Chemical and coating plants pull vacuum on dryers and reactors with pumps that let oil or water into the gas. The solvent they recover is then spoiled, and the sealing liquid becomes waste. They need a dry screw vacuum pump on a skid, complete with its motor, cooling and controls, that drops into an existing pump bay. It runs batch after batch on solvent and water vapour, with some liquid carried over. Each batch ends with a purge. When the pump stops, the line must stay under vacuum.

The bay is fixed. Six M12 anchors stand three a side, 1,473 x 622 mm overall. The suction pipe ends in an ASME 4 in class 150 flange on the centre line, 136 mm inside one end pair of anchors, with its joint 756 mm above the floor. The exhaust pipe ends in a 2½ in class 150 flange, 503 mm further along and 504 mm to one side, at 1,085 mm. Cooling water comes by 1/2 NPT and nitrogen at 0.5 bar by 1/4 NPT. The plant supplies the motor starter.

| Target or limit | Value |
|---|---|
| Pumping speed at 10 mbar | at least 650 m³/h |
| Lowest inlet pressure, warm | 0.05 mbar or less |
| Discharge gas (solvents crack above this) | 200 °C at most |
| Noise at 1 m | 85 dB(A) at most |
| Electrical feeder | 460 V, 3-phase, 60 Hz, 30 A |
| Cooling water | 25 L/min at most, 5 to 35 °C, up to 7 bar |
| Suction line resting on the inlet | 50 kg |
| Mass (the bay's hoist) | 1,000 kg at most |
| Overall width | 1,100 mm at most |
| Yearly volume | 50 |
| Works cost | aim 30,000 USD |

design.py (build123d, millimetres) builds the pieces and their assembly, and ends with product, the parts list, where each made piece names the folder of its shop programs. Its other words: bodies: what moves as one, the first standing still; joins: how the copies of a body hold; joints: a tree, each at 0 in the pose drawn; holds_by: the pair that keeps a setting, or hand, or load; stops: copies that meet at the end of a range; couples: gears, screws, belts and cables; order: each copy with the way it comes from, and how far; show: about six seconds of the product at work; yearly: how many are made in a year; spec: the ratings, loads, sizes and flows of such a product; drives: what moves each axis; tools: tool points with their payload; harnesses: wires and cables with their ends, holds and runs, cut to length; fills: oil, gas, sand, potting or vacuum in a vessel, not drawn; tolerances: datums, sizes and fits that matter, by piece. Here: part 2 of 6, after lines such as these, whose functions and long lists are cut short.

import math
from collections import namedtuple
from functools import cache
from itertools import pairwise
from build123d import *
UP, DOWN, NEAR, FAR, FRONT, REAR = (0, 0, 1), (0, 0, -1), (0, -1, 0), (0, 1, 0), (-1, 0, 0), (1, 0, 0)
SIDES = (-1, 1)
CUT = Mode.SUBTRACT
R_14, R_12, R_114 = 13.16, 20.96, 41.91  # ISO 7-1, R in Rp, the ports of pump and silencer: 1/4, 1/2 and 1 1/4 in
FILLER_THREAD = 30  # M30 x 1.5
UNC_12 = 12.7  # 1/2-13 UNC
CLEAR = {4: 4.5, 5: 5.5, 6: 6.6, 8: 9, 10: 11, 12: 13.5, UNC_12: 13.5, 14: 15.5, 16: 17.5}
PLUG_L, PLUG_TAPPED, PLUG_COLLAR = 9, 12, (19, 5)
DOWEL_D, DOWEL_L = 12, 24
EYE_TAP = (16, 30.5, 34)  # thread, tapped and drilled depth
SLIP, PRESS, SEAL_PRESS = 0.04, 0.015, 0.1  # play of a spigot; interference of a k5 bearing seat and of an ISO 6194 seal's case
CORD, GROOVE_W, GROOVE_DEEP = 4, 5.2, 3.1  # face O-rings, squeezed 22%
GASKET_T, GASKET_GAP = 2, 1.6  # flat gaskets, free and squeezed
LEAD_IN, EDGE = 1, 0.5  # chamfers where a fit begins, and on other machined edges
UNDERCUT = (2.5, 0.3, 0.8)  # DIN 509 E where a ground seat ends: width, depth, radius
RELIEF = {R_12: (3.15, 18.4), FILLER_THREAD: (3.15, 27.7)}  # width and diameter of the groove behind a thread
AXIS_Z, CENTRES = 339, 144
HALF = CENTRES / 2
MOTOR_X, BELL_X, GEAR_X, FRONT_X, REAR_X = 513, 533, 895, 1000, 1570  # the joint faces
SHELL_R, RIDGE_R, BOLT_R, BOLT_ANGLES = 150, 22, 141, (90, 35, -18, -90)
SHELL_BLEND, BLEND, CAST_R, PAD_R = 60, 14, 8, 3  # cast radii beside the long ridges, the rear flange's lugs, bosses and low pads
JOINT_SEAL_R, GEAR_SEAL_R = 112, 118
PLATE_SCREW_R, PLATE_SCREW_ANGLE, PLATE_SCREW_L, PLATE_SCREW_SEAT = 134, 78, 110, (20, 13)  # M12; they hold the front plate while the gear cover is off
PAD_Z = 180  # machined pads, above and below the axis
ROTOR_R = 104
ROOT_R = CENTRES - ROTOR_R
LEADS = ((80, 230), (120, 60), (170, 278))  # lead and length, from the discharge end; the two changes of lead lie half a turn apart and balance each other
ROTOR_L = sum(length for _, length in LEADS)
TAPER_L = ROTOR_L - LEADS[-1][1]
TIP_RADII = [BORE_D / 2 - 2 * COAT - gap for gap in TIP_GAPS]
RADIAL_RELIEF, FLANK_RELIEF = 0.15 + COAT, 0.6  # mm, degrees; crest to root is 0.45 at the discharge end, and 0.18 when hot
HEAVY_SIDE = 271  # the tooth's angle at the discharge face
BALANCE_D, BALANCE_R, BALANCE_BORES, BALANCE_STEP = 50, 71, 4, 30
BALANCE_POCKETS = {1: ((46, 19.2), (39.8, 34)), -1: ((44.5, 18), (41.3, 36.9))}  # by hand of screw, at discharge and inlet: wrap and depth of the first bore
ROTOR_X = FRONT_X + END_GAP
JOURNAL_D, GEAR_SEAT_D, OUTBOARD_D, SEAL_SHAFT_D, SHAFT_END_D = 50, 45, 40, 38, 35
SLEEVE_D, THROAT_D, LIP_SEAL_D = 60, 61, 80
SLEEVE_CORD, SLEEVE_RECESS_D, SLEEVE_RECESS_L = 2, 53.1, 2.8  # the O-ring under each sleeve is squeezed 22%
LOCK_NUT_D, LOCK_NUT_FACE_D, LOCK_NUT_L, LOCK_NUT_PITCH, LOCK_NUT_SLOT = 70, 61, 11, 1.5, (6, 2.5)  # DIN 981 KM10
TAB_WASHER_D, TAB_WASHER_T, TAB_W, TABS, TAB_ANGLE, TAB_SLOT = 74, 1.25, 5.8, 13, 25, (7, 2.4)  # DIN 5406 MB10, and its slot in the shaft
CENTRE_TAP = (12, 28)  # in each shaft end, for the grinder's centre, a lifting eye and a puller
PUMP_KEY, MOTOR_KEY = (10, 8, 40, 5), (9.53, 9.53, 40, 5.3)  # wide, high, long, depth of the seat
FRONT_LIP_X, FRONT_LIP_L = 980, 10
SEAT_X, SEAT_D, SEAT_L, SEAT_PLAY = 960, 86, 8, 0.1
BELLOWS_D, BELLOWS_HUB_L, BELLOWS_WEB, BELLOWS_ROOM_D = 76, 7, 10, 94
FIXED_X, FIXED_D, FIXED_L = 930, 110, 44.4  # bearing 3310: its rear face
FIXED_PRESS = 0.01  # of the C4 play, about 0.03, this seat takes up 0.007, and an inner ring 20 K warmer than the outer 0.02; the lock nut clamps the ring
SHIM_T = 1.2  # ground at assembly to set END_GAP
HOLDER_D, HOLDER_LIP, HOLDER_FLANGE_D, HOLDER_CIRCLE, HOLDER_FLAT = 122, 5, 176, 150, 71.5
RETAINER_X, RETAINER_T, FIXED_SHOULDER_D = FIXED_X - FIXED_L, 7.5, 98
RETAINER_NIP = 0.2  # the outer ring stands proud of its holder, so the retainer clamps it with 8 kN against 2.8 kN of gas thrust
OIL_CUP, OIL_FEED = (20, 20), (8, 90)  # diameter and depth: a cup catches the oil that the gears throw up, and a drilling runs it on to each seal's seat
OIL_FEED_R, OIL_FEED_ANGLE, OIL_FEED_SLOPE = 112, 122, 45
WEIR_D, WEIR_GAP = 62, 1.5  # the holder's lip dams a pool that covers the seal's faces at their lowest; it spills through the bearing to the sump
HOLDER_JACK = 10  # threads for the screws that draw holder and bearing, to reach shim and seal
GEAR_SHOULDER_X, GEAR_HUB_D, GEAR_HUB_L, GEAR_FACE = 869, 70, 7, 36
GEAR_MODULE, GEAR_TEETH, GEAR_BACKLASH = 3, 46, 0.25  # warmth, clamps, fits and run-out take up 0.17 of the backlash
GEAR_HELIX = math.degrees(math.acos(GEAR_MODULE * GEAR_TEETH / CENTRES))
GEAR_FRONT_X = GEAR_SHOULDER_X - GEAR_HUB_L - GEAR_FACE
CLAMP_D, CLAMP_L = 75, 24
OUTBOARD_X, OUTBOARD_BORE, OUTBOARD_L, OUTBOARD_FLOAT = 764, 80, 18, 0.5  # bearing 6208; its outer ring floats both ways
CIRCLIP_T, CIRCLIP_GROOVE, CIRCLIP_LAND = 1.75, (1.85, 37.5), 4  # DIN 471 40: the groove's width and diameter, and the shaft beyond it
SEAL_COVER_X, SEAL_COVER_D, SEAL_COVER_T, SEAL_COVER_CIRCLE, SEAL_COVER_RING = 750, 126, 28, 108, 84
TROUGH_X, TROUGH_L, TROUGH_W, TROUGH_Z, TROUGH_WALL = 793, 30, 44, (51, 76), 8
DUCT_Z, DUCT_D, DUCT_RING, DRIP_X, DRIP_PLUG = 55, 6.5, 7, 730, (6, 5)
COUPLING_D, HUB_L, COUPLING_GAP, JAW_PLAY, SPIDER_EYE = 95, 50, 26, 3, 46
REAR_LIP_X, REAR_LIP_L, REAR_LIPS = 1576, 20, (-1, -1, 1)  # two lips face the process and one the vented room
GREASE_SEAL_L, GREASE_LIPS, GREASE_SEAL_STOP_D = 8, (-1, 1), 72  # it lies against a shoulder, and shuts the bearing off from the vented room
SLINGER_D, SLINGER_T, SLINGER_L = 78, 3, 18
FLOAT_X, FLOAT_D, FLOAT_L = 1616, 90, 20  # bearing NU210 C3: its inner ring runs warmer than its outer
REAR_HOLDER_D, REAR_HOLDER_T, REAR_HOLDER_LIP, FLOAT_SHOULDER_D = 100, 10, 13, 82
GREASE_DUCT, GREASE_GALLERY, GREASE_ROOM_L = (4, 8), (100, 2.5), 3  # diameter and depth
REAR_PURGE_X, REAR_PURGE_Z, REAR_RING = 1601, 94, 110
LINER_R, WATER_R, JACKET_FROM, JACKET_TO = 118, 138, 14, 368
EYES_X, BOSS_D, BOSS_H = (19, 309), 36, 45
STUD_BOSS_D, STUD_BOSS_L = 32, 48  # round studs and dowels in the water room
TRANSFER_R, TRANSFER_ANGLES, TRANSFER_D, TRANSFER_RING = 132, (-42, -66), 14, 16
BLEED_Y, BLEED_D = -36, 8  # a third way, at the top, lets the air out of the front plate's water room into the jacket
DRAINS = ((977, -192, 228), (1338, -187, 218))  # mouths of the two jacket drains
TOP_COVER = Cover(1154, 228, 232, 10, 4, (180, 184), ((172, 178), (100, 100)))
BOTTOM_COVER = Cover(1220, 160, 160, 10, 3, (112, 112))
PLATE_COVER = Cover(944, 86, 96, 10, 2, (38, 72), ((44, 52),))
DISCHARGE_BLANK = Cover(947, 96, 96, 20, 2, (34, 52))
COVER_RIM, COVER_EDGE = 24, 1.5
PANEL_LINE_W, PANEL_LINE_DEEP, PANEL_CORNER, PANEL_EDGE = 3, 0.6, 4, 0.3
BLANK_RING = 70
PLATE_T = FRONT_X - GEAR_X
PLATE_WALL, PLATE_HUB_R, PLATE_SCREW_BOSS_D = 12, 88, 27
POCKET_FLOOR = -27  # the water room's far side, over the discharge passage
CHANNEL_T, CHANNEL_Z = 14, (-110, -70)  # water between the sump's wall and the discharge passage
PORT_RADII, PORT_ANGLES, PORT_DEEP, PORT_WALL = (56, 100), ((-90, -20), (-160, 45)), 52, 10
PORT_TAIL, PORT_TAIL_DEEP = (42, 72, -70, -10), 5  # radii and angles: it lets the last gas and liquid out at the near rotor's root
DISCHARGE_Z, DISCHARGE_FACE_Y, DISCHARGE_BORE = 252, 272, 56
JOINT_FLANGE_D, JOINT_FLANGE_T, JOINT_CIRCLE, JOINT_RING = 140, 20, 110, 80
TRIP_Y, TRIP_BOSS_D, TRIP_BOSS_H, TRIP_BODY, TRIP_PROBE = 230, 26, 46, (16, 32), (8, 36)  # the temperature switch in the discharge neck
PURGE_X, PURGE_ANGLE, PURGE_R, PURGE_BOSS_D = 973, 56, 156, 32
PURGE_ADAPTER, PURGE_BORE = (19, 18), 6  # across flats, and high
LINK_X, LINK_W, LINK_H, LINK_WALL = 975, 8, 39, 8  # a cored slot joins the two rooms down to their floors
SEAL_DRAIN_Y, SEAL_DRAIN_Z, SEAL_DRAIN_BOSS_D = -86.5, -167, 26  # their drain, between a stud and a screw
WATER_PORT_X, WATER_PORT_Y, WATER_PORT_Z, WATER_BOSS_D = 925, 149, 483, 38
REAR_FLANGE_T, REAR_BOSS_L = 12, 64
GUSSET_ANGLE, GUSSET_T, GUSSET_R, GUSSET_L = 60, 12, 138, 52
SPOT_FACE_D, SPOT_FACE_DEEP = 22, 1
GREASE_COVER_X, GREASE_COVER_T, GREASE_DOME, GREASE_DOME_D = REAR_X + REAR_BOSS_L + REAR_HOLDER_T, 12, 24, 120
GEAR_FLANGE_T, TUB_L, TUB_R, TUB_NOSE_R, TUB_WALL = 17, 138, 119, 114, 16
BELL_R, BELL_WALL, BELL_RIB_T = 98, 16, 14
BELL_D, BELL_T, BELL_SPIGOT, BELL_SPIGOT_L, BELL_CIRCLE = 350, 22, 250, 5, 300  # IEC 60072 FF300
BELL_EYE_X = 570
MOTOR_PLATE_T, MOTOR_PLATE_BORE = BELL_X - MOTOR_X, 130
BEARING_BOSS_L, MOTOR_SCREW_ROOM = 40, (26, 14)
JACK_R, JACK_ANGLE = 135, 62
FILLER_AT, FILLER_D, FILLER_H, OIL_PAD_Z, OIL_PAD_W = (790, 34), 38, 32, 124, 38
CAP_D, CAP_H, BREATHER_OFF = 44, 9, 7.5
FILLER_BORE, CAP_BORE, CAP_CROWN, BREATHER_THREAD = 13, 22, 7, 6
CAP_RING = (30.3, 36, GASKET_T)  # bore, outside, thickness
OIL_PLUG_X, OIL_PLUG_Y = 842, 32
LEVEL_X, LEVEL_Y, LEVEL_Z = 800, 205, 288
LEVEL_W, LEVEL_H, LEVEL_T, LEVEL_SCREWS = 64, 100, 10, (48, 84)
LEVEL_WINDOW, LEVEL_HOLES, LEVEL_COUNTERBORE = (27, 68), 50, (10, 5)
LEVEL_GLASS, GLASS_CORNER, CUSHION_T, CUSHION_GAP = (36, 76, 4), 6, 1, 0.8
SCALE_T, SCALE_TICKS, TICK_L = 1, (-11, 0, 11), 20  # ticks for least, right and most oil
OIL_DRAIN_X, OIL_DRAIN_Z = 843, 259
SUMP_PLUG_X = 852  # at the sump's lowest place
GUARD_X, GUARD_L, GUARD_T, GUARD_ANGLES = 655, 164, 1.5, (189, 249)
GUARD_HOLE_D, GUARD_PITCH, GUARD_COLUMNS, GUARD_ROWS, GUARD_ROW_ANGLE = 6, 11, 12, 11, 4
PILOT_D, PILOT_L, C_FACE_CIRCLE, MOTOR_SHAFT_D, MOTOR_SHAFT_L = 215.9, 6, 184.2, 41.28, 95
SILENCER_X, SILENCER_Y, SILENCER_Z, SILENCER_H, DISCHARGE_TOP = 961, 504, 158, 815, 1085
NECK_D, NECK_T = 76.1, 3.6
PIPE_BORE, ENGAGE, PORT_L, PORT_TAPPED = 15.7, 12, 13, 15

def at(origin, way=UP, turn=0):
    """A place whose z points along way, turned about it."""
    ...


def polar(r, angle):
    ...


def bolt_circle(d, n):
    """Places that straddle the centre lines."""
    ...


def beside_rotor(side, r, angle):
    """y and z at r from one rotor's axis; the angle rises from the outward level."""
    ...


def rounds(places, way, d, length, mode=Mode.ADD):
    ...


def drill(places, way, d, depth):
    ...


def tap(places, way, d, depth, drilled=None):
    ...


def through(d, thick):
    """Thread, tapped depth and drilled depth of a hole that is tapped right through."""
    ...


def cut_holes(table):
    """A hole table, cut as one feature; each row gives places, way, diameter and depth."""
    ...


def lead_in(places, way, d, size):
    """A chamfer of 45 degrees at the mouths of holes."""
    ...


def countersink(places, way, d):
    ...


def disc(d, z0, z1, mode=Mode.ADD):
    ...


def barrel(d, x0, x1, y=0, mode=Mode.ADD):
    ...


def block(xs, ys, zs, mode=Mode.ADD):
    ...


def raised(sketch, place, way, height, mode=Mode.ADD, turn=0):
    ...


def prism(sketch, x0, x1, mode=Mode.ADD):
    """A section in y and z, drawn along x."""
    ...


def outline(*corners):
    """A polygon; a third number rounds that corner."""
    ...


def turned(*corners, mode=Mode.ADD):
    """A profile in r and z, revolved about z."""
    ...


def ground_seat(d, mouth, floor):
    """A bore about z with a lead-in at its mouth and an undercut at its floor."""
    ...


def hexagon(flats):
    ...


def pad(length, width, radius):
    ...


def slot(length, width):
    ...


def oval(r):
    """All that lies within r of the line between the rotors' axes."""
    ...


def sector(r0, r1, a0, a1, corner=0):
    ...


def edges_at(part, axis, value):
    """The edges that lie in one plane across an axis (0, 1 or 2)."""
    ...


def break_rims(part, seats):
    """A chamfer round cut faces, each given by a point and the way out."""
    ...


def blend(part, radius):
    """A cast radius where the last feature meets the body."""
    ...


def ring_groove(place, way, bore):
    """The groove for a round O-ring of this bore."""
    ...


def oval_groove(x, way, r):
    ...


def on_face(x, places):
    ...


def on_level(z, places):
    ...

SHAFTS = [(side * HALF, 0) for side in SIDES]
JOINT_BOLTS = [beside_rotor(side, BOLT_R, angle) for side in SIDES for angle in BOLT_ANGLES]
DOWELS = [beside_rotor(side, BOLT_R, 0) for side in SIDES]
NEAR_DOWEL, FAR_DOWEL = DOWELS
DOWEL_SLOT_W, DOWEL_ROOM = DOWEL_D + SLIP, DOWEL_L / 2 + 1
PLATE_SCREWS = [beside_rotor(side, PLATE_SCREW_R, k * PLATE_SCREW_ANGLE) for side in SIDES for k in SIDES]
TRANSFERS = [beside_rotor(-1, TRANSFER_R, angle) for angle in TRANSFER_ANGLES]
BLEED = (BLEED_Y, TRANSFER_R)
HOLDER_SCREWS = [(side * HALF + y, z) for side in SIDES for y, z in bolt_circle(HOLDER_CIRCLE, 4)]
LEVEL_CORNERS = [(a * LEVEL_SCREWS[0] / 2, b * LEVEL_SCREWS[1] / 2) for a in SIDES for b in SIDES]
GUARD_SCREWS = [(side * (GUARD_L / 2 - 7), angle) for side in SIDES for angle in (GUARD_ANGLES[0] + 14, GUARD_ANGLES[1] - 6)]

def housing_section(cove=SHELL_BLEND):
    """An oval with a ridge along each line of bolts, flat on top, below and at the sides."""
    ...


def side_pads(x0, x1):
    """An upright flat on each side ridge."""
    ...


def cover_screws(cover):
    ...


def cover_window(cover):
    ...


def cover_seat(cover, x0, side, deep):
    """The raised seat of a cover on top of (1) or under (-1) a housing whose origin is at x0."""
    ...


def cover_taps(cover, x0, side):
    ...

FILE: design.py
def purge_port(side):
    """Mouth and inward direction of a front seal's purge port, from the front plate's origin."""
    y, z = polar(1, PURGE_ANGLE)
    return (PURGE_X - GEAR_X, *beside_rotor(side, PURGE_R, PURGE_ANGLE)), (0, -side * y, -z)


def oil_feed(side, d, depth):
    """A row of the hole table, from the front plate's oil side down to one face seal; it begins clear of the face."""
    x, r = polar(1, OIL_FEED_SLOPE)
    y, z = polar(r, OIL_FEED_ANGLE)
    way = Vector(x, -side * y, -z)
    return [tuple(Vector(0, *beside_rotor(side, OIL_FEED_R, OIL_FEED_ANGLE)) - way * d)], tuple(way), d, depth + d


def plate_water_core():
    """Water cools the discharge port's wall and crosses to the near side over the front bearings and, along the sump's wall, under them"""
    solid, channel = (-HALF - 28, HALF + SHELL_R), (PLATE_WALL, PLATE_WALL + CHANNEL_T)
    with BuildPart() as core:
        prism(oval(WATER_R), PLATE_WALL, PLATE_T - PLATE_WALL)
        prism(oval(PLATE_HUB_R), 0, PLATE_T, CUT)
        block((channel[1], PLATE_T), solid, (-SHELL_R, POCKET_FLOOR), CUT)
        block((0, PLATE_T), solid, (-SHELL_R, CHANNEL_Z[0]), CUT)
        block(channel, (-CENTRES, CENTRES), CHANNEL_Z)
        fillet(core.edges(), 5)
        prism(Pos(HALF, 0) * sector(PORT_RADII[0], PORT_RADII[1] + PORT_WALL, -90, PURGE_ANGLE), PLATE_T - PORT_DEEP - PORT_WALL, PLATE_T, CUT)
        drill(on_face(0, JOINT_BOLTS + DOWELS), REAR, STUD_BOSS_D + 2, PLATE_T)
        drill(on_face(0, PLATE_SCREWS), REAR, PLATE_SCREW_BOSS_D, PLATE_T)
        drill(on_face(0, PLATE_SCREWS), REAR, STUD_BOSS_D + 4, PLATE_SCREW_SEAT[1] + 8)
        for side in SIDES:
            mouth, way = purge_port(side)
            drill([mouth], way, PURGE_BOSS_D - 2, PURGE_R - 60)
            drill(*oil_feed(side, BOSS_D, OIL_FEED[1]))
        raised(cover_window(PLATE_COVER), (PLATE_COVER.x - GEAR_X, 0, PAD_Z), DOWN, PAD_Z - WATER_R + 8)
    return core.part


def plate_gas_core():
    """From the port to the side flange and the cleaning blank"""
    level = DISCHARGE_Z - AXIS_Z
    with BuildPart() as core:
        for shaft, angles in zip(SHAFTS, PORT_ANGLES):
            prism(Pos(shaft) * sector(*PORT_RADII, *angles, corner=10), PLATE_T - PORT_DEEP, PLATE_T)
        block((0, LINK_X - GEAR_X + LINK_W / 2 + LINK_WALL), (-HALF, HALF), (-LINK_H - LINK_WALL, 0), CUT)
        prism(Pos(SHAFTS[0]) * sector(*PORT_TAIL, corner=5), PLATE_T - PORT_TAIL_DEEP, PLATE_T)
        rounds([(SILENCER_X - GEAR_X, DISCHARGE_FACE_Y, level)], NEAR, DISCHARGE_BORE, DISCHARGE_FACE_Y + HALF - 10)
        raised(cover_window(DISCHARGE_BLANK), (DISCHARGE_BLANK.x - GEAR_X, 0, -PAD_Z), UP, PAD_Z + level - 4)
    return core.part


PLATE_FLANGE = (SILENCER_X - GEAR_X, DISCHARGE_FACE_Y, DISCHARGE_Z - AXIS_Z)
PLATE_DRAIN = (DRAINS[0][0] - GEAR_X, DRAINS[0][1], DRAINS[0][2] - AXIS_Z)
SEAL_DRAIN = (LINK_X - GEAR_X, SEAL_DRAIN_Y, SEAL_DRAIN_Z)
PLATE_PORTS = [(WATER_PORT_X - GEAR_X, side * WATER_PORT_Y, WATER_PORT_Z - AXIS_Z) for side in SIDES]
TRIP_PORT = (PLATE_FLANGE[0] - TRIP_BOSS_H, TRIP_Y, PLATE_FLANGE[2])
# Diameter and floor of the bearing holder's seat, the bellows' room, the seats of face seal and lip seal, and the throat
FRONT_SEATS = ((HOLDER_D, FIXED_X + HOLDER_LIP + 1), (BELLOWS_ROOM_D, SEAT_X - LEAD_IN), (SEAT_D, SEAT_X + SEAT_L),
               (LIP_SEAL_D, FRONT_LIP_X + FRONT_LIP_L), (THROAT_D, FRONT_X))
FRONT_PLATE_RIMS = [((0, 0, PAD_Z), UP), ((0, 0, -PAD_Z), DOWN), (PLATE_FLANGE, FAR)]
FRONT_PLATE_HOLES = {
    "bored": [*[(on_face(0, SHAFTS), REAR, d, floor - GEAR_X) for d, floor in FRONT_SEATS],
              (on_face(PLATE_T, TRANSFERS), FRONT, TRANSFER_D, PLATE_WALL + 8),
              (on_face(PLATE_T, [*TRANSFERS, BLEED]), FRONT, TRANSFER_RING + 2 * CORD + 0.5, GROOVE_DEEP)],
    "counterbored": [(on_face(0, PLATE_SCREWS), REAR, *PLATE_SCREW_SEAT), *[oil_feed(side, *OIL_CUP) for side in SIDES]],
    "reamed": [(on_face(0, DOWELS), REAR, DOWEL_D, DOWEL_L / 2), ([(PLATE_T, *NEAR_DOWEL)], FRONT, DOWEL_D, DOWEL_ROOM)],
    "slotted": [([(PLATE_T, *FAR_DOWEL)], FRONT, DOWEL_SLOT_W, DOWEL_ROOM)],
    "tapped": [(on_face(0, HOLDER_SCREWS), REAR, 10, 20), (PLATE_PORTS, DOWN, R_12, PORT_TAPPED, 45), ([PLATE_DRAIN], FAR, R_12, PORT_TAPPED, 55),
               *[([mouth], way, R_14, PLUG_TAPPED) for mouth, way in map(purge_port, SIDES)], ([SEAL_DRAIN], UP, R_14, PLUG_TAPPED),
               ([TRIP_PORT], REAR, R_14, PLUG_TAPPED, TRIP_PROBE[1]),
               ([(PLATE_FLANGE[0] + x, DISCHARGE_FACE_Y, PLATE_FLANGE[2] + z) for x, z in bolt_circle(JOINT_CIRCLE, 4)], NEAR, *through(12, JOINT_FLANGE_T)),
               cover_taps(PLATE_COVER, GEAR_X, 1), cover_taps(DISCHARGE_BLANK, GEAR_X, -1)],
    "drilled": [(on_face(0, JOINT_BOLTS), REAR, CLEAR[14], PLATE_T), (on_face(0, PLATE_SCREWS), REAR, CLEAR[12], PLATE_T),
                ([(PLATE_T, *BLEED)], FRONT, BLEED_D, PLATE_WALL + 8),
                *[([mouth], way, 8.5, PURGE_R - LIP_SEAL_D / 2 + 1) for mouth, way in map(purge_port, SIDES)]],
    "pointed": [oil_feed(side, *OIL_FEED) for side in SIDES],
    "gun-drilled": [([SEAL_DRAIN], UP, PURGE_BORE, -SEAL_DRAIN_Z - LIP_SEAL_D / 2 + PURGE_BORE)],
    "led in": [(on_face(mouth - GEAR_X, SHAFTS), REAR, d, LEAD_IN) for (_, mouth), (d, _) in pairwise([(0, GEAR_X), *FRONT_SEATS[:-1]])]}


def front_plate_casting():
    with BuildPart() as plate:
        prism(housing_section(), 0, PLATE_T)
        side_pads(0, PLATE_T)
        for cover, side in ((PLATE_COVER, 1), (DISCHARGE_BLANK, -1)):
            cover_seat(cover, GEAR_X, side, 30)
            blend(plate, PAD_R)
        rounds(PLATE_PORTS, DOWN, WATER_BOSS_D, 40)
        blend(plate, CAST_R)
        rounds([PLATE_DRAIN], FAR, WATER_BOSS_D, 75)
        blend(plate, PAD_R)
        for mouth, way in map(purge_port, SIDES):
            rounds([mouth], way, PURGE_BOSS_D, 15)
            blend(plate, PAD_R)
        rounds([SEAL_DRAIN], UP, SEAL_DRAIN_BOSS_D, 25)
        blend(plate, PAD_R)
        rounds([PLATE_FLANGE], NEAR, NECK_D, 130)
        rounds([TRIP_PORT], REAR, TRIP_BOSS_D, TRIP_BOSS_H)
        blend(plate, PAD_R)
        rounds([PLATE_FLANGE], NEAR, JOINT_FLANGE_D, JOINT_FLANGE_T)
        fillet(edges_at(plate, 1, DISCHARGE_FACE_Y - JOINT_FLANGE_T).sort_by(SortBy.LENGTH)[0], PAD_R)
        add(plate_water_core(), mode=CUT)
        add(plate_gas_core(), mode=CUT)
        raised(slot(LINK_H, LINK_W), (LINK_X - GEAR_X, -HALF, -LINK_H / 2), FAR, CENTRES, CUT, 90)
    return plate.part


def make_front_plate():
    with BuildPart() as plate:
        add(front_plate_casting())
        break_rims(plate, FRONT_PLATE_RIMS)
        cut_holes(FRONT_PLATE_HOLES)
        oval_groove(0, REAR, GEAR_SEAL_R)
        ring_groove(PLATE_FLANGE, NEAR, JOINT_RING)
    return plate.part


# The room between each rear seal and its bearing has a plugged flushing port above and an open vent below, which drains it: mouths, and the way in
REAR_PORTS = [([(REAR_PURGE_X - REAR_X, y, side * REAR_PURGE_Z) for y, _ in SHAFTS], (0, 0, -side)) for side in SIDES]
REAR_SEATS = ((REAR_HOLDER_D, REAR_LIP_X + REAR_LIP_L), (LIP_SEAL_D, REAR_LIP_X), (THROAT_D, REAR_X))
REAR_PLATE_HOLES = {
    "bored": [(on_face(REAR_BOSS_L, SHAFTS), FRONT, d, REAR_X + REAR_BOSS_L - floor) for d, floor in REAR_SEATS],
    "reamed": [([(0, *NEAR_DOWEL)], REAR, DOWEL_D, REAR_FLANGE_T)],
    "slotted": [([(0, *FAR_DOWEL)], REAR, DOWEL_SLOT_W, REAR_FLANGE_T)],
    "drilled": [(on_face(0, JOINT_BOLTS), REAR, CLEAR[12], REAR_FLANGE_T), *[(*ports, 6, 50) for ports in REAR_PORTS]],
    "spot-faced": [(on_face(REAR_FLANGE_T, JOINT_BOLTS), FRONT, SPOT_FACE_D, SPOT_FACE_DEEP)],
    "tapped": [(on_face(REAR_BOSS_L, HOLDER_SCREWS), FRONT, 10, 21), *[(*ports, R_14, PLUG_TAPPED) for ports in REAR_PORTS]],
    "led in": [(on_face(mouth - REAR_X, SHAFTS), FRONT, d, LEAD_IN) for (_, mouth), (d, _) in pairwise([(0, REAR_X + REAR_BOSS_L), *REAR_SEATS[:-1]])]}


def rear_gusset():
    """A rib in x and r, from the flange up the bearing's boss."""
    root = HOLDER_FLANGE_D / 2 - CAST_R
    with BuildPart() as rib:
        extrude(outline((REAR_FLANGE_T / 2, root), (REAR_FLANGE_T / 2, GUSSET_R), (GUSSET_L + CAST_R, root)), GUSSET_T / 2, both=True)
        fillet(rib.edges().sort_by(SortBy.LENGTH)[-2:], PAD_R)
    return rib.part


def rear_plate_casting():
    with BuildPart() as plate:
        prism(housing_section(BLEND), 0, REAR_FLANGE_T)
        prism(oval(HOLDER_FLANGE_D / 2), 0, REAR_BOSS_L)
        fillet(plate.faces().filter_by(Axis.X).sort_by(Axis.X)[1].inner_wires()[0].edges(), CAST_R)
        for ports in REAR_PORTS:
            rounds(*ports, 30, 20)
        add([Location((0, side * HALF, 0), (90 - side * (90 + k * GUSSET_ANGLE), 0, 0)) * rear_gusset() for side in SIDES for k in SIDES])
    return plate.part


def make_rear_plate():
    with BuildPart() as plate:
        add(rear_plate_casting())
        break_rims(plate, [((REAR_BOSS_L, 0, 0), REAR)])
        cut_holes(REAR_PLATE_HOLES)
        for place in on_face(REAR_BOSS_L, SHAFTS):
            ring_groove(place, FRONT, REAR_RING)
    return plate.part


def gear_tub(wall=0):
    """The oval tub round the gears or, with a wall, the oil room inside it."""
    with BuildPart() as tub:
        loft([Plane.YZ * oval(TUB_R - wall), Plane.YZ.offset(wall - TUB_L) * oval(TUB_NOSE_R - wall)], ruled=True)
        fillet(edges_at(tub, 0, wall - TUB_L), 6 if wall else 11)
    return tub.part


def bell_rib(reach):
    """A rib in x and r, from the bell's rim to this reach at the tub."""
    start = BELL_X + BELL_T - GEAR_X
    with BuildPart() as rib:
        extrude(outline((start - 4, BELL_R - 6), (start - 4, BELL_D / 2 - 2), (start + 24, BELL_D / 2 - 2), (14 - TUB_L, reach), (14 - TUB_L, BELL_R - 6)),
                BELL_RIB_T / 2, both=True)
        fillet([e for e in rib.edges() if min((e @ 0).Y, (e @ 1).Y) > BELL_R and abs(e.center().Z) > 1], 4)
    return rib.part


def rib_roots():
    """The section of the bell's barrel with the coved feet of its four ribs."""
    with BuildSketch() as section:
        Circle(BELL_R)
        for turn in (0, 90):
            Rectangle(2 * (BELL_R + CAST_R + 1), BELL_RIB_T, rotation=turn)
        fillet([v for v in section.vertices() if abs(math.hypot(v.X, v.Y) - BELL_R) < 0.01], CAST_R)
    return section.sketch


def oil_pad():
    """One pad carries the filler and the two plugs."""
    with BuildSketch() as lobes:
        for x, y, _ in (FILLER_PORT, *OIL_PORTS):
            SlotCenterPoint(((x + OIL_PORTS[0][0]) / 2, y / 2), (x, y), OIL_PAD_W)
        fillet([v for v in lobes.vertices() if abs(v.X - OIL_PORTS[0][0] + OIL_PAD_W / 2) < 0.01 and abs(v.Y) < OIL_PLUG_Y - 0.01], PAD_R)
    return lobes.sketch


BELL_FACE, BEARING_FACE = BELL_X - GEAR_X, SEAL_COVER_X - GEAR_X
BELL_EYE = (BELL_EYE_X - GEAR_X, -HALF, PAD_Z)
FILLER_PORT = (FILLER_AT[0] - GEAR_X, FILLER_AT[1], OIL_PAD_Z)
OIL_PORTS = [(OIL_PLUG_X - GEAR_X, side * OIL_PLUG_Y, OIL_PAD_Z) for side in SIDES]
SUMP_PORT = (SUMP_PLUG_X - GEAR_X, 0, -OIL_PAD_Z)


def level_pad(side, places=((0, 0),)):
    """Places on one oil level pad, and the way into it."""
    return [(LEVEL_X - GEAR_X + x, side * LEVEL_Y, LEVEL_Z - AXIS_Z + z) for x, z in places], (0, -side, 0)


def oil_drain(side):
    return level_pad(side, [(OIL_DRAIN_X - LEVEL_X, OIL_DRAIN_Z - LEVEL_Z)])


def guard_tap(x, angle):
    y, z = polar(1, angle)
    return [(GUARD_X - GEAR_X + x, y * (BELL_R + 1) - HALF, z * (BELL_R + 1))], (0, -y, -z), *through(5, BELL_WALL + 1)


GEAR_COVER_RIMS = [((BELL_FACE, 0, 0), FRONT), ((0, -LEVEL_Y, 0), NEAR), ((0, LEVEL_Y, 0), FAR)]
GEAR_COVER_HOLES = {
    "bored": [([(BELL_FACE, -HALF, 0)], REAR, BELL_SPIGOT, BELL_SPIGOT_L + 1),
              ([(BEARING_FACE, -HALF, 0)], REAR, OUTBOARD_BORE, BEARING_BOSS_L)],  # right through, so the cover slides off its bearing
    "counterbored": [([(BELL_FACE, y - HALF, z) for y, z in bolt_circle(C_FACE_CIRCLE, 4)], REAR, *MOTOR_SCREW_ROOM)],
    "reamed": [([(0, *NEAR_DOWEL)], FRONT, DOWEL_D, GEAR_FLANGE_T)],
    "slotted": [([(0, *FAR_DOWEL)], FRONT, DOWEL_SLOT_W, GEAR_FLANGE_T + 1)],
    "drilled": [(on_face(0, JOINT_BOLTS), FRONT, CLEAR[14], GEAR_FLANGE_T), ([(BEARING_FACE, -HALF, DUCT_Z)], REAR, DUCT_D, TROUGH_X - SEAL_COVER_X),
                ([(BELL_FACE, y - HALF, z) for y, z in bolt_circle(BELL_CIRCLE, 4)], REAR, CLEAR[16], BELL_T),
                *[(*level_pad(side, [(0, k * LEVEL_HOLES / 2) for k in SIDES]), 8, 82) for side in SIDES]],
    "tapped": [([(BEARING_FACE, y - HALF, z) for y, z in bolt_circle(SEAL_COVER_CIRCLE, 4)], REAR, 8, 16),
               (on_face(0, [beside_rotor(side, JACK_R, -side * JACK_ANGLE) for side in SIDES]), FRONT, *through(12, GEAR_FLANGE_T)),  # for jacking screws
               ([BELL_EYE], DOWN, *EYE_TAP), ([FILLER_PORT], DOWN, R_12, PORT_TAPPED, 32),
               (OIL_PORTS, DOWN, R_14, PLUG_TAPPED, 30), ([SUMP_PORT], UP, R_14, PLUG_TAPPED, 30),
               *[(*level_pad(side, LEVEL_CORNERS), 5, 12) for side in SIDES], *[(*oil_drain(side), R_14, PLUG_TAPPED, 88) for side in SIDES],
               *[guard_tap(*screw) for screw in GUARD_SCREWS]],
    "led in": [([(BEARING_FACE + x, -HALF, 0)], way, OUTBOARD_BORE, LEAD_IN) for x, way in ((0, REAR), (BEARING_BOSS_L, FRONT))]}

def gear_cover_casting():
    ribs = [bell_rib(reach - 2) for reach in (CENTRES + TUB_NOSE_R, TUB_NOSE_R, LEVEL_Y - HALF, TUB_NOSE_R)]
    with BuildPart() as cover:
        prism(housing_section(), -GEAR_FLANGE_T, 0)
        add(gear_tub())
        fillet(cover.faces().filter_by(Axis.X).sort_by(Axis.X)[1].inner_wires()[0].edges(), 5)
        barrel(2 * BELL_R, BELL_FACE, -TUB_L, -HALF)
        barrel(BELL_D, BELL_FACE, BELL_FACE + BELL_T, -HALF)
        fillet(edges_at(cover, 0, BELL_FACE + BELL_T).sort_by(SortBy.LENGTH)[0], 10)
        fillet(edges_at(cover, 0, BELL_FACE + BELL_T).sort_by(SortBy.LENGTH)[-1], 3)
        fillet(edges_at(cover, 0, -TUB_L).sort_by(SortBy.LENGTH)[-1], 5)
        for (middle,), way in map(level_pad, SIDES):
            raised(pad(LEVEL_W + 4, LEVEL_H + 4, 5), middle, way, 110)
            blend(cover, PAD_R)
        side_pads(-GEAR_FLANGE_T, 0)
        prism(Pos(-HALF, 0) * rib_roots(), BELL_FACE + BELL_T, -TUB_L)
        for k, rib in enumerate(ribs):
            add(Location((0, -HALF, 0), (90 * k, 0, 0)) * rib)
        rounds([BELL_EYE], DOWN, 32, 14)
        with Locations(at((*BELL_EYE[:2], PAD_Z - 14), DOWN)):
            Cone(16, 5, 62, align=(Align.CENTER, Align.CENTER, Align.MIN))
        raised(oil_pad(), (0, 0, OIL_PAD_Z - TUB_WALL), UP, TUB_WALL)
        blend(cover, PAD_R)
        rounds([SUMP_PORT], UP, 30, 15)
        blend(cover, PAD_R)
        for side in SIDES:
            (mouth,), way = oil_drain(side)
            raised(outline((-12, -22), (-12, 22), (25.5, 0, 13)), mouth, way, 80)
        add(gear_tub(TUB_WALL), mode=CUT)
        # Coupling room, its window, and the boss of the outboard bearing with its oil trough
        barrel(2 * (BELL_R - BELL_WALL), BELL_FACE, -TUB_L, -HALF, CUT)
        raised(sector(BELL_R - 20, BELL_R + 2, GUARD_ANGLES[0] + 6, GUARD_ANGLES[1] - 8),
               (GUARD_X - GEAR_X - GUARD_L / 2 + 14, -HALF, 0), REAR, GUARD_L - 28, CUT)
        barrel(SEAL_COVER_D + 4, BEARING_FACE, BEARING_FACE + BEARING_BOSS_L, -HALF)
        blend(cover, 5)
        fillet(edges_at(cover, 0, BEARING_FACE + BEARING_BOSS_L).sort_by(SortBy.LENGTH)[-1], CAST_R)
        floor, brim = TROUGH_Z
        for wall, mode in ((TROUGH_WALL, Mode.ADD), (0, CUT)):
            raised(pad(TROUGH_L + 2 * wall, TROUGH_W + 2 * wall, PAD_R + wall), (TROUGH_X - GEAR_X, -HALF, brim), DOWN, brim - floor + wall, mode)
    return cover.part


def make_gear_cover():
    with BuildPart() as cover:
        add(gear_cover_casting())
        break_rims(cover, GEAR_COVER_RIMS)
        cut_holes(GEAR_COVER_HOLES)
        for (middle,), way in map(level_pad, SIDES):
            raised(pad(*LEVEL_WINDOW, 3), middle, way, SCALE_T, CUT)
    return cover.part


def flat_cover(cover):
    with BuildPart() as plate:
        extrude(pad(cover.length, cover.width, 6), cover.thick)
        chamfer(edges_at(plate, 2, cover.thick), COVER_EDGE)
        drill(on_level(0, cover_screws(cover)), UP, CLEAR[8], cover.thick)
        countersink(on_level(cover.thick, cover_screws(cover)), DOWN, 8)
        for panel in cover.panels:
            with BuildSketch(Plane.XY.offset(cover.thick)):
                for more, mode in ((PANEL_LINE_W, Mode.ADD), (-PANEL_LINE_W, CUT)):
                    RectangleRounded(panel[0] + more, panel[1] + more, PANEL_CORNER + more / 2, mode=mode)
            extrude(amount=-PANEL_LINE_DEEP, mode=CUT)
            chamfer(plate.edges(Select.LAST).group_by(Axis.Z)[-1], PANEL_EDGE)
    return plate.part


def flat_gasket(cover):
    with BuildPart() as gasket:
        extrude(pad(cover.length, cover.width, 6), GASKET_T)
        extrude(cover_window(cover), GASKET_T, mode=CUT)
        drill(on_level(0, cover_screws(cover)), UP, CLEAR[8], GASKET_T)
    return gasket.part


def make_top_cover():
    return flat_cover(TOP_COVER)


def make_bottom_cover():
    """A plug in its middle lets out the water that stands under the drain valve"""
    with BuildPart() as plate:
        add(flat_cover(BOTTOM_COVER))
        disc(R_14, 0, BOTTOM_COVER.thick, CUT)
    return plate.part


def make_plate_cover():
    return flat_cover(PLATE_COVER)


def make_discharge_blank():
    """It shuts in the hot process gas, so an O-ring seals it"""
    with BuildPart() as plate:
        add(flat_cover(DISCHARGE_BLANK))
        ring_groove((0, 0, 0), UP, BLANK_RING)
    return plate.part


def make_top_gasket():
    return flat_gasket(TOP_COVER)


def make_bottom_gasket():
    return flat_gasket(BOTTOM_COVER)


def make_plate_gasket():
    return flat_gasket(PLATE_COVER)


def glass_recess():
    return pad(LEVEL_GLASS[0] + 0.6, LEVEL_GLASS[1] + 0.6, GLASS_CORNER)


def make_level_frame():
    with BuildPart() as frame:
        extrude(pad(LEVEL_W, LEVEL_H, 4), LEVEL_T)
        extrude(pad(*LEVEL_WINDOW, 3), LEVEL_T, mode=CUT)
        chamfer(edges_at(frame, 2, LEVEL_T), LEAD_IN)
        extrude(glass_recess(), LEVEL_GLASS[2] + CUSHION_GAP, mode=CUT)
        drill(on_level(0, LEVEL_CORNERS), UP, CLEAR[5], LEVEL_T)
        drill(on_level(LEVEL_T, LEVEL_CORNERS), DOWN, *LEVEL_COUNTERBORE)
    return frame.part


def make_level_glass():
    with BuildPart() as glass:
        extrude(pad(*LEVEL_GLASS[:2], GLASS_CORNER), LEVEL_GLASS[2])
    return glass.part


def make_glass_cushion():
    """The frame bears on the glass through it"""
    with BuildPart() as cushion:
        extrude(pad(*LEVEL_GLASS[:2], GLASS_CORNER), CUSHION_T)
        extrude(pad(*LEVEL_WINDOW, 3), CUSHION_T, mode=CUT)
    return cushion.part


def make_level_gasket():
    with BuildPart() as gasket:
        extrude(pad(LEVEL_W, LEVEL_H, 4), GASKET_T)
        extrude(pad(LEVEL_WINDOW[0] - 3, LEVEL_WINDOW[1] - 3, 3), GASKET_T, mode=CUT)
        drill(on_level(0, LEVEL_CORNERS), UP, CLEAR[5], GASKET_T)
    return gasket.part


def make_level_scale():
    with BuildPart() as plate:
        extrude(pad(LEVEL_WINDOW[0] - 0.4, LEVEL_WINDOW[1] - 0.4, 3), SCALE_T)
        drill([(0, k * LEVEL_HOLES / 2, 0) for k in SIDES], UP, 7, SCALE_T)
        with Locations(*[(0, y, SCALE_T) for y in SCALE_TICKS]):
            Box(TICK_L, 0.3, 0.6, mode=CUT)
    return plate.part


def pipe_spigot(d, shoulder):
    """Corners of a male pipe thread, from the axis at its tip to the end of its relief."""
    width, root = RELIEF[d]
    return (0, -ENGAGE), (root / 2, -ENGAGE), (d / 2, (d - root) / 2 - ENGAGE), (d / 2, shoulder - width), (root / 2, shoulder - width), (root / 2, shoulder)


def make_filler_neck():
    r, shoulder = FILLER_D / 2, RELIEF[R_12][0]
    with BuildPart() as neck:
        turned(*pipe_spigot(R_12, shoulder), (r, shoulder, 3), (r, FILLER_H - EDGE), (r - EDGE, FILLER_H), (0, FILLER_H))
        tap([(0, 0, FILLER_H)], DOWN, FILLER_THREAD, PORT_TAPPED)
        disc(FILLER_BORE, -ENGAGE, FILLER_H, CUT)
    return neck.part


def make_filler_cap():
    """Screwed down by hand; its rim is knurled."""
    r = CAP_D / 2
    with BuildPart() as cap:
        turned(*pipe_spigot(FILLER_THREAD, 0), (r - EDGE, 0), (r, EDGE), (r, CAP_H, 3), (0, CAP_H))
        disc(CAP_BORE, -ENGAGE, CAP_H - CAP_CROWN, CUT)
        drill([(BREATHER_OFF, 0, CAP_H)], DOWN, BREATHER_THREAD, CAP_CROWN)
    return cap.part


def make_sealing_ring():
    return ring(*CAP_RING)


def make_breather():
    with BuildPart() as breather:
        disc(BREATHER_THREAD, -BREATHER_THREAD, 0)
        extrude(hexagon(9), 3)
        turned((0, 3), (4, 3), (4, 6), (5.5, 6), (5.5, 13, 3), (0, 13))
        disc(3, -BREATHER_THREAD, 6, CUT)
        drill([(0, -5, 4.5)], FAR, 2, 10)
    return breather.part


GUARD_ROW_STARTS = [((0.25 + row % 2 / 2 - GUARD_COLUMNS / 2) * GUARD_PITCH, GUARD_ANGLES[0] + 10 + row * GUARD_ROW_ANGLE) for row in range(GUARD_ROWS)]


def make_coupling_guard():
    """Rolled about x."""
    holes = [(x + k * GUARD_PITCH, angle) for x, angle in GUARD_ROW_STARTS for k in range(GUARD_COLUMNS)]
    with BuildPart() as guard:
        prism(sector(BELL_R, BELL_R + GUARD_T, *GUARD_ANGLES), -GUARD_L / 2, GUARD_L / 2)
        for x, angle in GUARD_SCREWS:
            drill([(x, 0, 0)], (0, *polar(1, angle)), CLEAR[5], BELL_R + 5)
        with Locations(*[at((x, *polar(BELL_R, angle)), (0, *polar(1, angle))) for x, angle in holes]):
            Cylinder(GUARD_HOLE_D / 2, 4 * GUARD_T, mode=CUT)
    return guard.part


def make_motor_plate():
    """Takes the NEMA 256TC face on z = 0 and fits the IEC FF300 bell on the other side."""
    top = MOTOR_PLATE_T + BELL_SPIGOT_L
    with BuildPart() as plate:
        disc(BELL_D, 0, MOTOR_PLATE_T)
        chamfer(plate.edges().filter_by(GeomType.CIRCLE), 1.5)
        disc(BELL_SPIGOT - SLIP, MOTOR_PLATE_T, top)
        disc(MOTOR_PLATE_BORE, 0, top, CUT)
        chamfer(edges_at(plate, 2, top), LEAD_IN)
        disc(PILOT_D + SLIP, 0, PILOT_L + 1, CUT)
        lead_in([(0, 0, 0)], UP, PILOT_D + SLIP, LEAD_IN)
        drill(on_level(0, bolt_circle(BELL_CIRCLE, 4)), UP, CLEAR[16], MOTOR_PLATE_T)
        drill(on_level(0, bolt_circle(C_FACE_CIRCLE, 4)), UP, CLEAR[UNC_12], top)
    return plate.part


# ---------------------------------------------------------------- rotors, gears, bearings and seals

@cache
def rotor_flanks():
    """Radius and angle, across the axis, of the involute flank and of the hollow flank that the mate's tip traces"""
    def traced(t):
        x, y = CENTRES * math.cos(t) - ROTOR_R * math.cos(2 * t), CENTRES * math.sin(t) - ROTOR_R * math.sin(2 * t)
        return math.hypot(x, y), math.degrees(math.atan2(y, x))

    def involute(r):
        return math.degrees(math.sqrt((r / ROOT_R) ** 2 - 1) - math.acos(ROOT_R / r))

    def swing(r):
        return math.acos((CENTRES ** 2 + ROTOR_R ** 2 - r ** 2) / (2 * CENTRES * ROTOR_R))

    action = math.sqrt(CENTRES ** 2 - 4 * ROOT_R ** 2) - math.sqrt(ROTOR_R ** 2 - ROOT_R ** 2)
    form_r, root_end, beyond = math.hypot(ROOT_R, action), 180 - involute(ROTOR_R) + involute(HALF), ROTOR_R + 2
    foot = [(r, root_end - angle) for r, angle in (traced(swing(form_r) * k / 3) for k in range(3))]
    rise = [(r, 180 + involute(r) - involute(HALF)) for r in (form_r + (beyond - form_r) * (k / 6) ** 1.5 for k in range(7))]
    hollow = [traced(swing(beyond) * (k / 9) ** 1.3) for k in range(10)]
    return [[(r - RADIAL_RELIEF, angle + way * FLANK_RELIEF) for r, angle in flank] for flank, way in ((foot + rise, 1), (hollow, -1))]


def tip_radius(z):
    hot, cold = TIP_RADII
    return hot + (cold - hot) * min(1, z / TAPER_L)


def screw_stage(hand, lead, start, length):
    """A length of one lead: a turned blank less its groove; hand is 1 for a right-hand screw."""
    with BuildPart() as groove:
        with BuildSketch(Plane.XZ):
            with BuildLine():
                full, hollow = [Spline(*[(r, -hand * lead * angle / 360) for r, angle in flank]) for flank in rotor_flanks()]
                Line(full @ 0, hollow @ 0)
                Line(full @ 1, hollow @ 1)
            make_face()
        with BuildLine():
            Helix(lead, lead, HALF, lefthand=hand < 0)
        sweep(is_frenet=True)
    with BuildPart() as stage:
        revolve(Rot(0, 0, 110) * (Plane.XZ * outline((0, 0), (tip_radius(start), 0), (tip_radius(start + length), length), (0, length))), Axis.Z)
        for turn in range(-1 - (hand < 0), math.ceil(length / lead) + (hand > 0)):
            add(Location((0, 0, (turn + 0.2) * lead), (0, 0, hand * 72)) * groove.part, mode=CUT)
    return stage.part


def screw_body(hand):
    stages, z, angle = [], 0, 0
    for lead, length in LEADS:
        stages.append(Location((0, 0, z), (0, 0, angle)) * screw_stage(hand, lead, z, length))
        z, angle = z + length, angle + hand * 360 * length / lead
    return stages[0].fuse(*stages[1:], tol=0.02)


def balance_pockets(hand):
    """A stepped pocket of bores follows the tooth in from each end face, and cancels the thread's unbalance where it arises"""
    whole_wrap = sum(360 * length / lead for lead, length in LEADS)
    ends = ((0, 0, 1, LEADS[0][0]), (ROTOR_L, whole_wrap, -1, LEADS[-1][0]))
    for (z, wrap, inward, lead), (first, deep) in zip(ends, BALANCE_POCKETS[hand]):
        for turn in range(0, BALANCE_BORES * BALANCE_STEP, BALANCE_STEP):
            angle = HEAVY_SIDE + hand * (wrap + inward * (first + turn))
            yield [(*polar(BALANCE_R, angle), z)], (0, 0, inward), BALANCE_D, deep + lead * turn / 360


def shaft_end(steps, shoulder):
    """The profile of steps (diameter, x of its end) that run out from one face of the screw, each with a lead-in."""
    corners, start = [(0, shoulder)], shoulder
    for (d, x), (following, _) in zip(steps, [*steps[1:], (0, 0)]):
        end = x - ROTOR_X
        bevel = [(d / 2, end - math.copysign(0.8, end - start)), (d / 2 - 0.8, end)]
        corners += [(d / 2, start), *(bevel if following < d else [(d / 2, end)])]
        start = end
    return [*corners, (0, start)]


def key_seat(key, place, way, turn):
    width, _, length, deep = key
    extrude(at(place, way, turn) * slot(length, width), deep, both=True, mode=CUT)


PUMP_HUB_X = MOTOR_X + MOTOR_SHAFT_L + COUPLING_GAP
PUMP_KEY_SEAT = (-SHAFT_END_D / 2, 0, PUMP_HUB_X + HUB_L / 2 - ROTOR_X)
CIRCLIP_Z = OUTBOARD_X - CIRCLIP_GROOVE[0] - ROTOR_X
TAIL_X = FLOAT_X + FLOAT_L + LOCK_NUT_L + 4
# Bearing seat, thread relief and M50 x 1.5 thread, at each end
FRONT_STEPS = [(JOURNAL_D + FIXED_PRESS, RETAINER_X + 2), (JOURNAL_D - 2.4, RETAINER_X - 1), (JOURNAL_D, GEAR_SHOULDER_X)]
TAIL_STEPS = [(JOURNAL_D + PRESS, FLOAT_X + FLOAT_L - 2), (JOURNAL_D - 2.4, FLOAT_X + FLOAT_L + 1), (JOURNAL_D, TAIL_X)]
DRIVE_STEPS = [*FRONT_STEPS, (GEAR_SEAT_D, OUTBOARD_X + OUTBOARD_L), (OUTBOARD_D + PRESS, ROTOR_X + CIRCLIP_Z - CIRCLIP_LAND),
               (SEAL_SHAFT_D, PUMP_HUB_X + HUB_L), (SHAFT_END_D, PUMP_HUB_X)]
DRIVEN_STEPS = [*FRONT_STEPS, (GEAR_SEAT_D, GEAR_FRONT_X - 2)]


def tab_slots():
    """The slot for each lock washer's tab runs from under the bearing out through the thread: its sizes as a key's, and its middle."""
    width, deep = TAB_SLOT
    for (_, start), _, (_, end) in (FRONT_STEPS, TAIL_STEPS):
        yield (width, deep, abs(end - start) + width, deep), (JOURNAL_D / 2, 0, (start + end) / 2 - ROTOR_X)


def shaft_undercuts(front_steps):
    """The grinding wheel's run-out at each shoulder beyond the lock nut, in r and z."""
    width, deep, _ = UNDERCUT
    for (_, shoulder), (d, _) in pairwise(front_steps[len(FRONT_STEPS) - 1:]):
        r, z = d / 2, shoulder - ROTOR_X
        yield (r + 1, z), (r, z), (r - deep, z - deep), (r - deep, z - width + 4 * deep), (r + 1, z - width - 4)


def rotor_holes(hand, front_steps):
    ends = (([(0, 0, front_steps[-1][1] - ROTOR_X)], UP), ([(0, 0, TAIL_X - ROTOR_X)], DOWN))
    return {"bored": list(balance_pockets(hand)), "tapped": [(*end, *CENTRE_TAP) for end in ends], "led in": [(*end, CENTRE_TAP[0], 2 * LEAD_IN) for end in ends]}


def screw_rotor(hand, front_steps):
    with BuildPart() as rotor:
        add(screw_body(hand))
        turned(*shaft_end(TAIL_STEPS, ROTOR_L))
        turned(*shaft_end(front_steps, 0))
        for corners in shaft_undercuts(front_steps):
            turned(*corners, mode=CUT)
        cut_holes(rotor_holes(hand, front_steps))
        for sizes, middle in tab_slots():
            key_seat(sizes, middle, FRONT, 90)
    return rotor.part


def make_drive_rotor():
    with BuildPart() as rotor:
        add(screw_rotor(1, DRIVE_STEPS))
        add(Pos(0, 0, CIRCLIP_Z) * ring(CIRCLIP_GROOVE[1], JOURNAL_D, CIRCLIP_GROOVE[0]), mode=CUT)
        key_seat(PUMP_KEY, PUMP_KEY_SEAT, REAR, 90)
    return rotor.part


def make_driven_rotor():
    return screw_rotor(-1, DRIVEN_STEPS)


GEAR_TWIST = math.degrees(math.tan(math.radians(GEAR_HELIX)) / HALF)  # in 1 mm


def half_tooth(r):
    """The angle from a tooth's middle to its involute flank."""
    pressure = math.atan(math.tan(math.radians(20)) / math.cos(math.radians(GEAR_HELIX)))
    roll = math.acos(HALF * math.cos(pressure) / r)
    return math.degrees(math.pi / 2 / GEAR_TEETH - GEAR_BACKLASH / 4 / HALF + math.tan(pressure) - pressure - math.tan(roll) + roll)


def gear_section():
    """Involute teeth, which the blank cuts to their height."""
    root, tip = HALF - 1.25 * GEAR_MODULE, HALF + 1.2 * GEAR_MODULE
    radii, step = [root + (tip - root) * k / 4 for k in range(5)], 360 / GEAR_TEETH
    rising, falling = ([polar(r, side * half_tooth(r)) for r in radii] for side in SIDES)
    with BuildLine() as tooth:
        Spline(*rising)
        ThreePointArc(rising[-1], (tip, 0), falling[-1])
        Spline(*falling)
        ThreePointArc(falling[0], polar(root, step / 2), polar(root, step - half_tooth(root)))
    with BuildSketch() as section:
        make_face([edge.rotate(Axis.Z, k * step) for k in range(GEAR_TEETH) for edge in tooth.edges()])
    return section.face()


def gear_blank():
    top = GEAR_FACE + GEAR_HUB_L
    with BuildPart() as blank:
        disc(CENTRES + 2 * GEAR_MODULE, 0, GEAR_FACE)
        chamfer(blank.edges().filter_by(GeomType.CIRCLE), LEAD_IN)
        disc(GEAR_HUB_D, GEAR_FACE, top)
        fillet(edges_at(blank, 2, GEAR_FACE).sort_by(SortBy.LENGTH)[0], 2)
        disc(GEAR_SEAT_D + SLIP, 0, top, CUT)
        chamfer(edges_at(blank, 2, top), EDGE)
        ground_seat(CLAMP_D, 0, CLAMP_L)
    return blank.part


@cache
def make_drive_gear():
    length = GEAR_FACE + GEAR_HUB_L + 2
    teeth = Solid.extrude_linear_with_rotation(gear_section(), (0, 0, 0), (0, 0, length), GEAR_TWIST * length)
    with BuildPart() as gear:
        add(gear_blank())
        add(Location((0, 0, -1), (0, 0, -GEAR_TWIST)) * teeth, mode=Mode.INTERSECT)
    return gear.part


def make_driven_gear():
    with BuildPart() as gear:
        mirror(make_drive_gear(), about=Plane.XZ)
    return gear.part


def ring(bore, outside, length, edge=0):
    with BuildPart() as part:
        disc(outside, 0, length)
        if edge:
            chamfer(part.edges().filter_by(GeomType.CIRCLE), edge)
        disc(bore, 0, length, CUT)
    return part.part


FRONT_SLEEVE_L, REAR_SLEEVE_L = ROTOR_X - FIXED_X - SHIM_T - BELLOWS_WEB, FLOAT_X - SLINGER_L - ROTOR_X - ROTOR_L


def wear_sleeve(length):
    """The end at z = 0 holds an O-ring against the rotor; the other end leads the seal's lips on."""
    r = SLEEVE_D / 2
    with BuildPart() as sleeve:
        turned((0, 0), (r - EDGE, 0), (r, EDGE), (r, length - 3 * LEAD_IN), (r - LEAD_IN, length), (0, length))
        disc(JOURNAL_D + SLIP, 0, length, CUT)
        disc(SLEEVE_RECESS_D, 0, SLEEVE_RECESS_L, CUT)
        fillet(edges_at(sleeve, 2, SLEEVE_RECESS_L).sort_by(SortBy.LENGTH)[-1], EDGE)
        lead_in([(0, 0, 0)], UP, SLEEVE_RECESS_D, EDGE)
    return sleeve.part


def make_front_sleeve():
    return wear_sleeve(FRONT_SLEEVE_L)


def make_rear_sleeve():
    return wear_sleeve(REAR_SLEEVE_L)


def make_shim():
    return ring(JOURNAL_D + 0.3, SLEEVE_D, SHIM_T)


def make_slinger():
    """Its hub is the grease seal's track."""
    r = SLEEVE_D / 2
    with BuildPart() as slinger:
        turned((0, 0), (SLINGER_D / 2, 0), (SLINGER_D / 2, SLINGER_T), (r + 1, SLINGER_T, EDGE), (r + 1, SLINGER_T + 1), (r, SLINGER_T + 2),
               (r, SLINGER_L - LEAD_IN), (r - EDGE, SLINGER_L), (0, SLINGER_L))
        disc(JOURNAL_D + SLIP, 0, SLINGER_L, CUT)
        chamfer(edges_at(slinger, 2, 0), EDGE)
    return slinger.part


def holder_flange(z0, z1):
    """A flange for four screws, with a flat on +x that clears its twin."""
    with BuildPart(mode=Mode.PRIVATE) as flange:
        disc(HOLDER_FLANGE_D, z0, z1)
        chamfer(flange.edges().filter_by(GeomType.CIRCLE), EDGE)
        split(bisect_by=Plane.YZ.offset(HOLDER_FLAT), keep=Keep.BOTTOM)
        drill(on_level(z0, bolt_circle(HOLDER_CIRCLE, 4)), UP, CLEAR[10], z1 - z0)
    add(flange.part)


HOLDER_JACKS = bolt_circle(HOLDER_CIRCLE, 2)


def make_front_holder():
    top = FIXED_L + HOLDER_LIP
    with BuildPart() as holder:
        holder_flange(RETAINER_NIP, GEAR_X - RETAINER_X)
        disc(HOLDER_D - SLIP, RETAINER_NIP, top)
        disc(WEIR_D, 0, top, CUT)
        disc(FIXED_SHOULDER_D, 0, FIXED_L + WEIR_GAP, CUT)
        chamfer(edges_at(holder, 2, top), LEAD_IN)
        ground_seat(FIXED_D, RETAINER_NIP, FIXED_L)
        drill(on_level(0, HOLDER_JACKS), UP, HOLDER_JACK, top)
    return holder.part


def make_bearing_retainer():
    with BuildPart() as retainer:
        with BuildSketch() as blank:
            Circle(HOLDER_FLANGE_D / 2)
            split(bisect_by=Plane.YZ.offset(HOLDER_FLAT), keep=Keep.BOTTOM)
            fillet(blank.vertices().group_by(Axis.X)[-1], 5)
            Circle(FIXED_SHOULDER_D / 2, mode=CUT)
            with Locations(*bolt_circle(HOLDER_CIRCLE, 4)):
                Circle(CLEAR[10] / 2, mode=CUT)
        extrude(amount=RETAINER_T)
    return retainer.part


REAR_HOLDER_TOP, GREASE_SEAL_Z = GREASE_COVER_X - FLOAT_X, -GREASE_ROOM_L - GREASE_SEAL_L
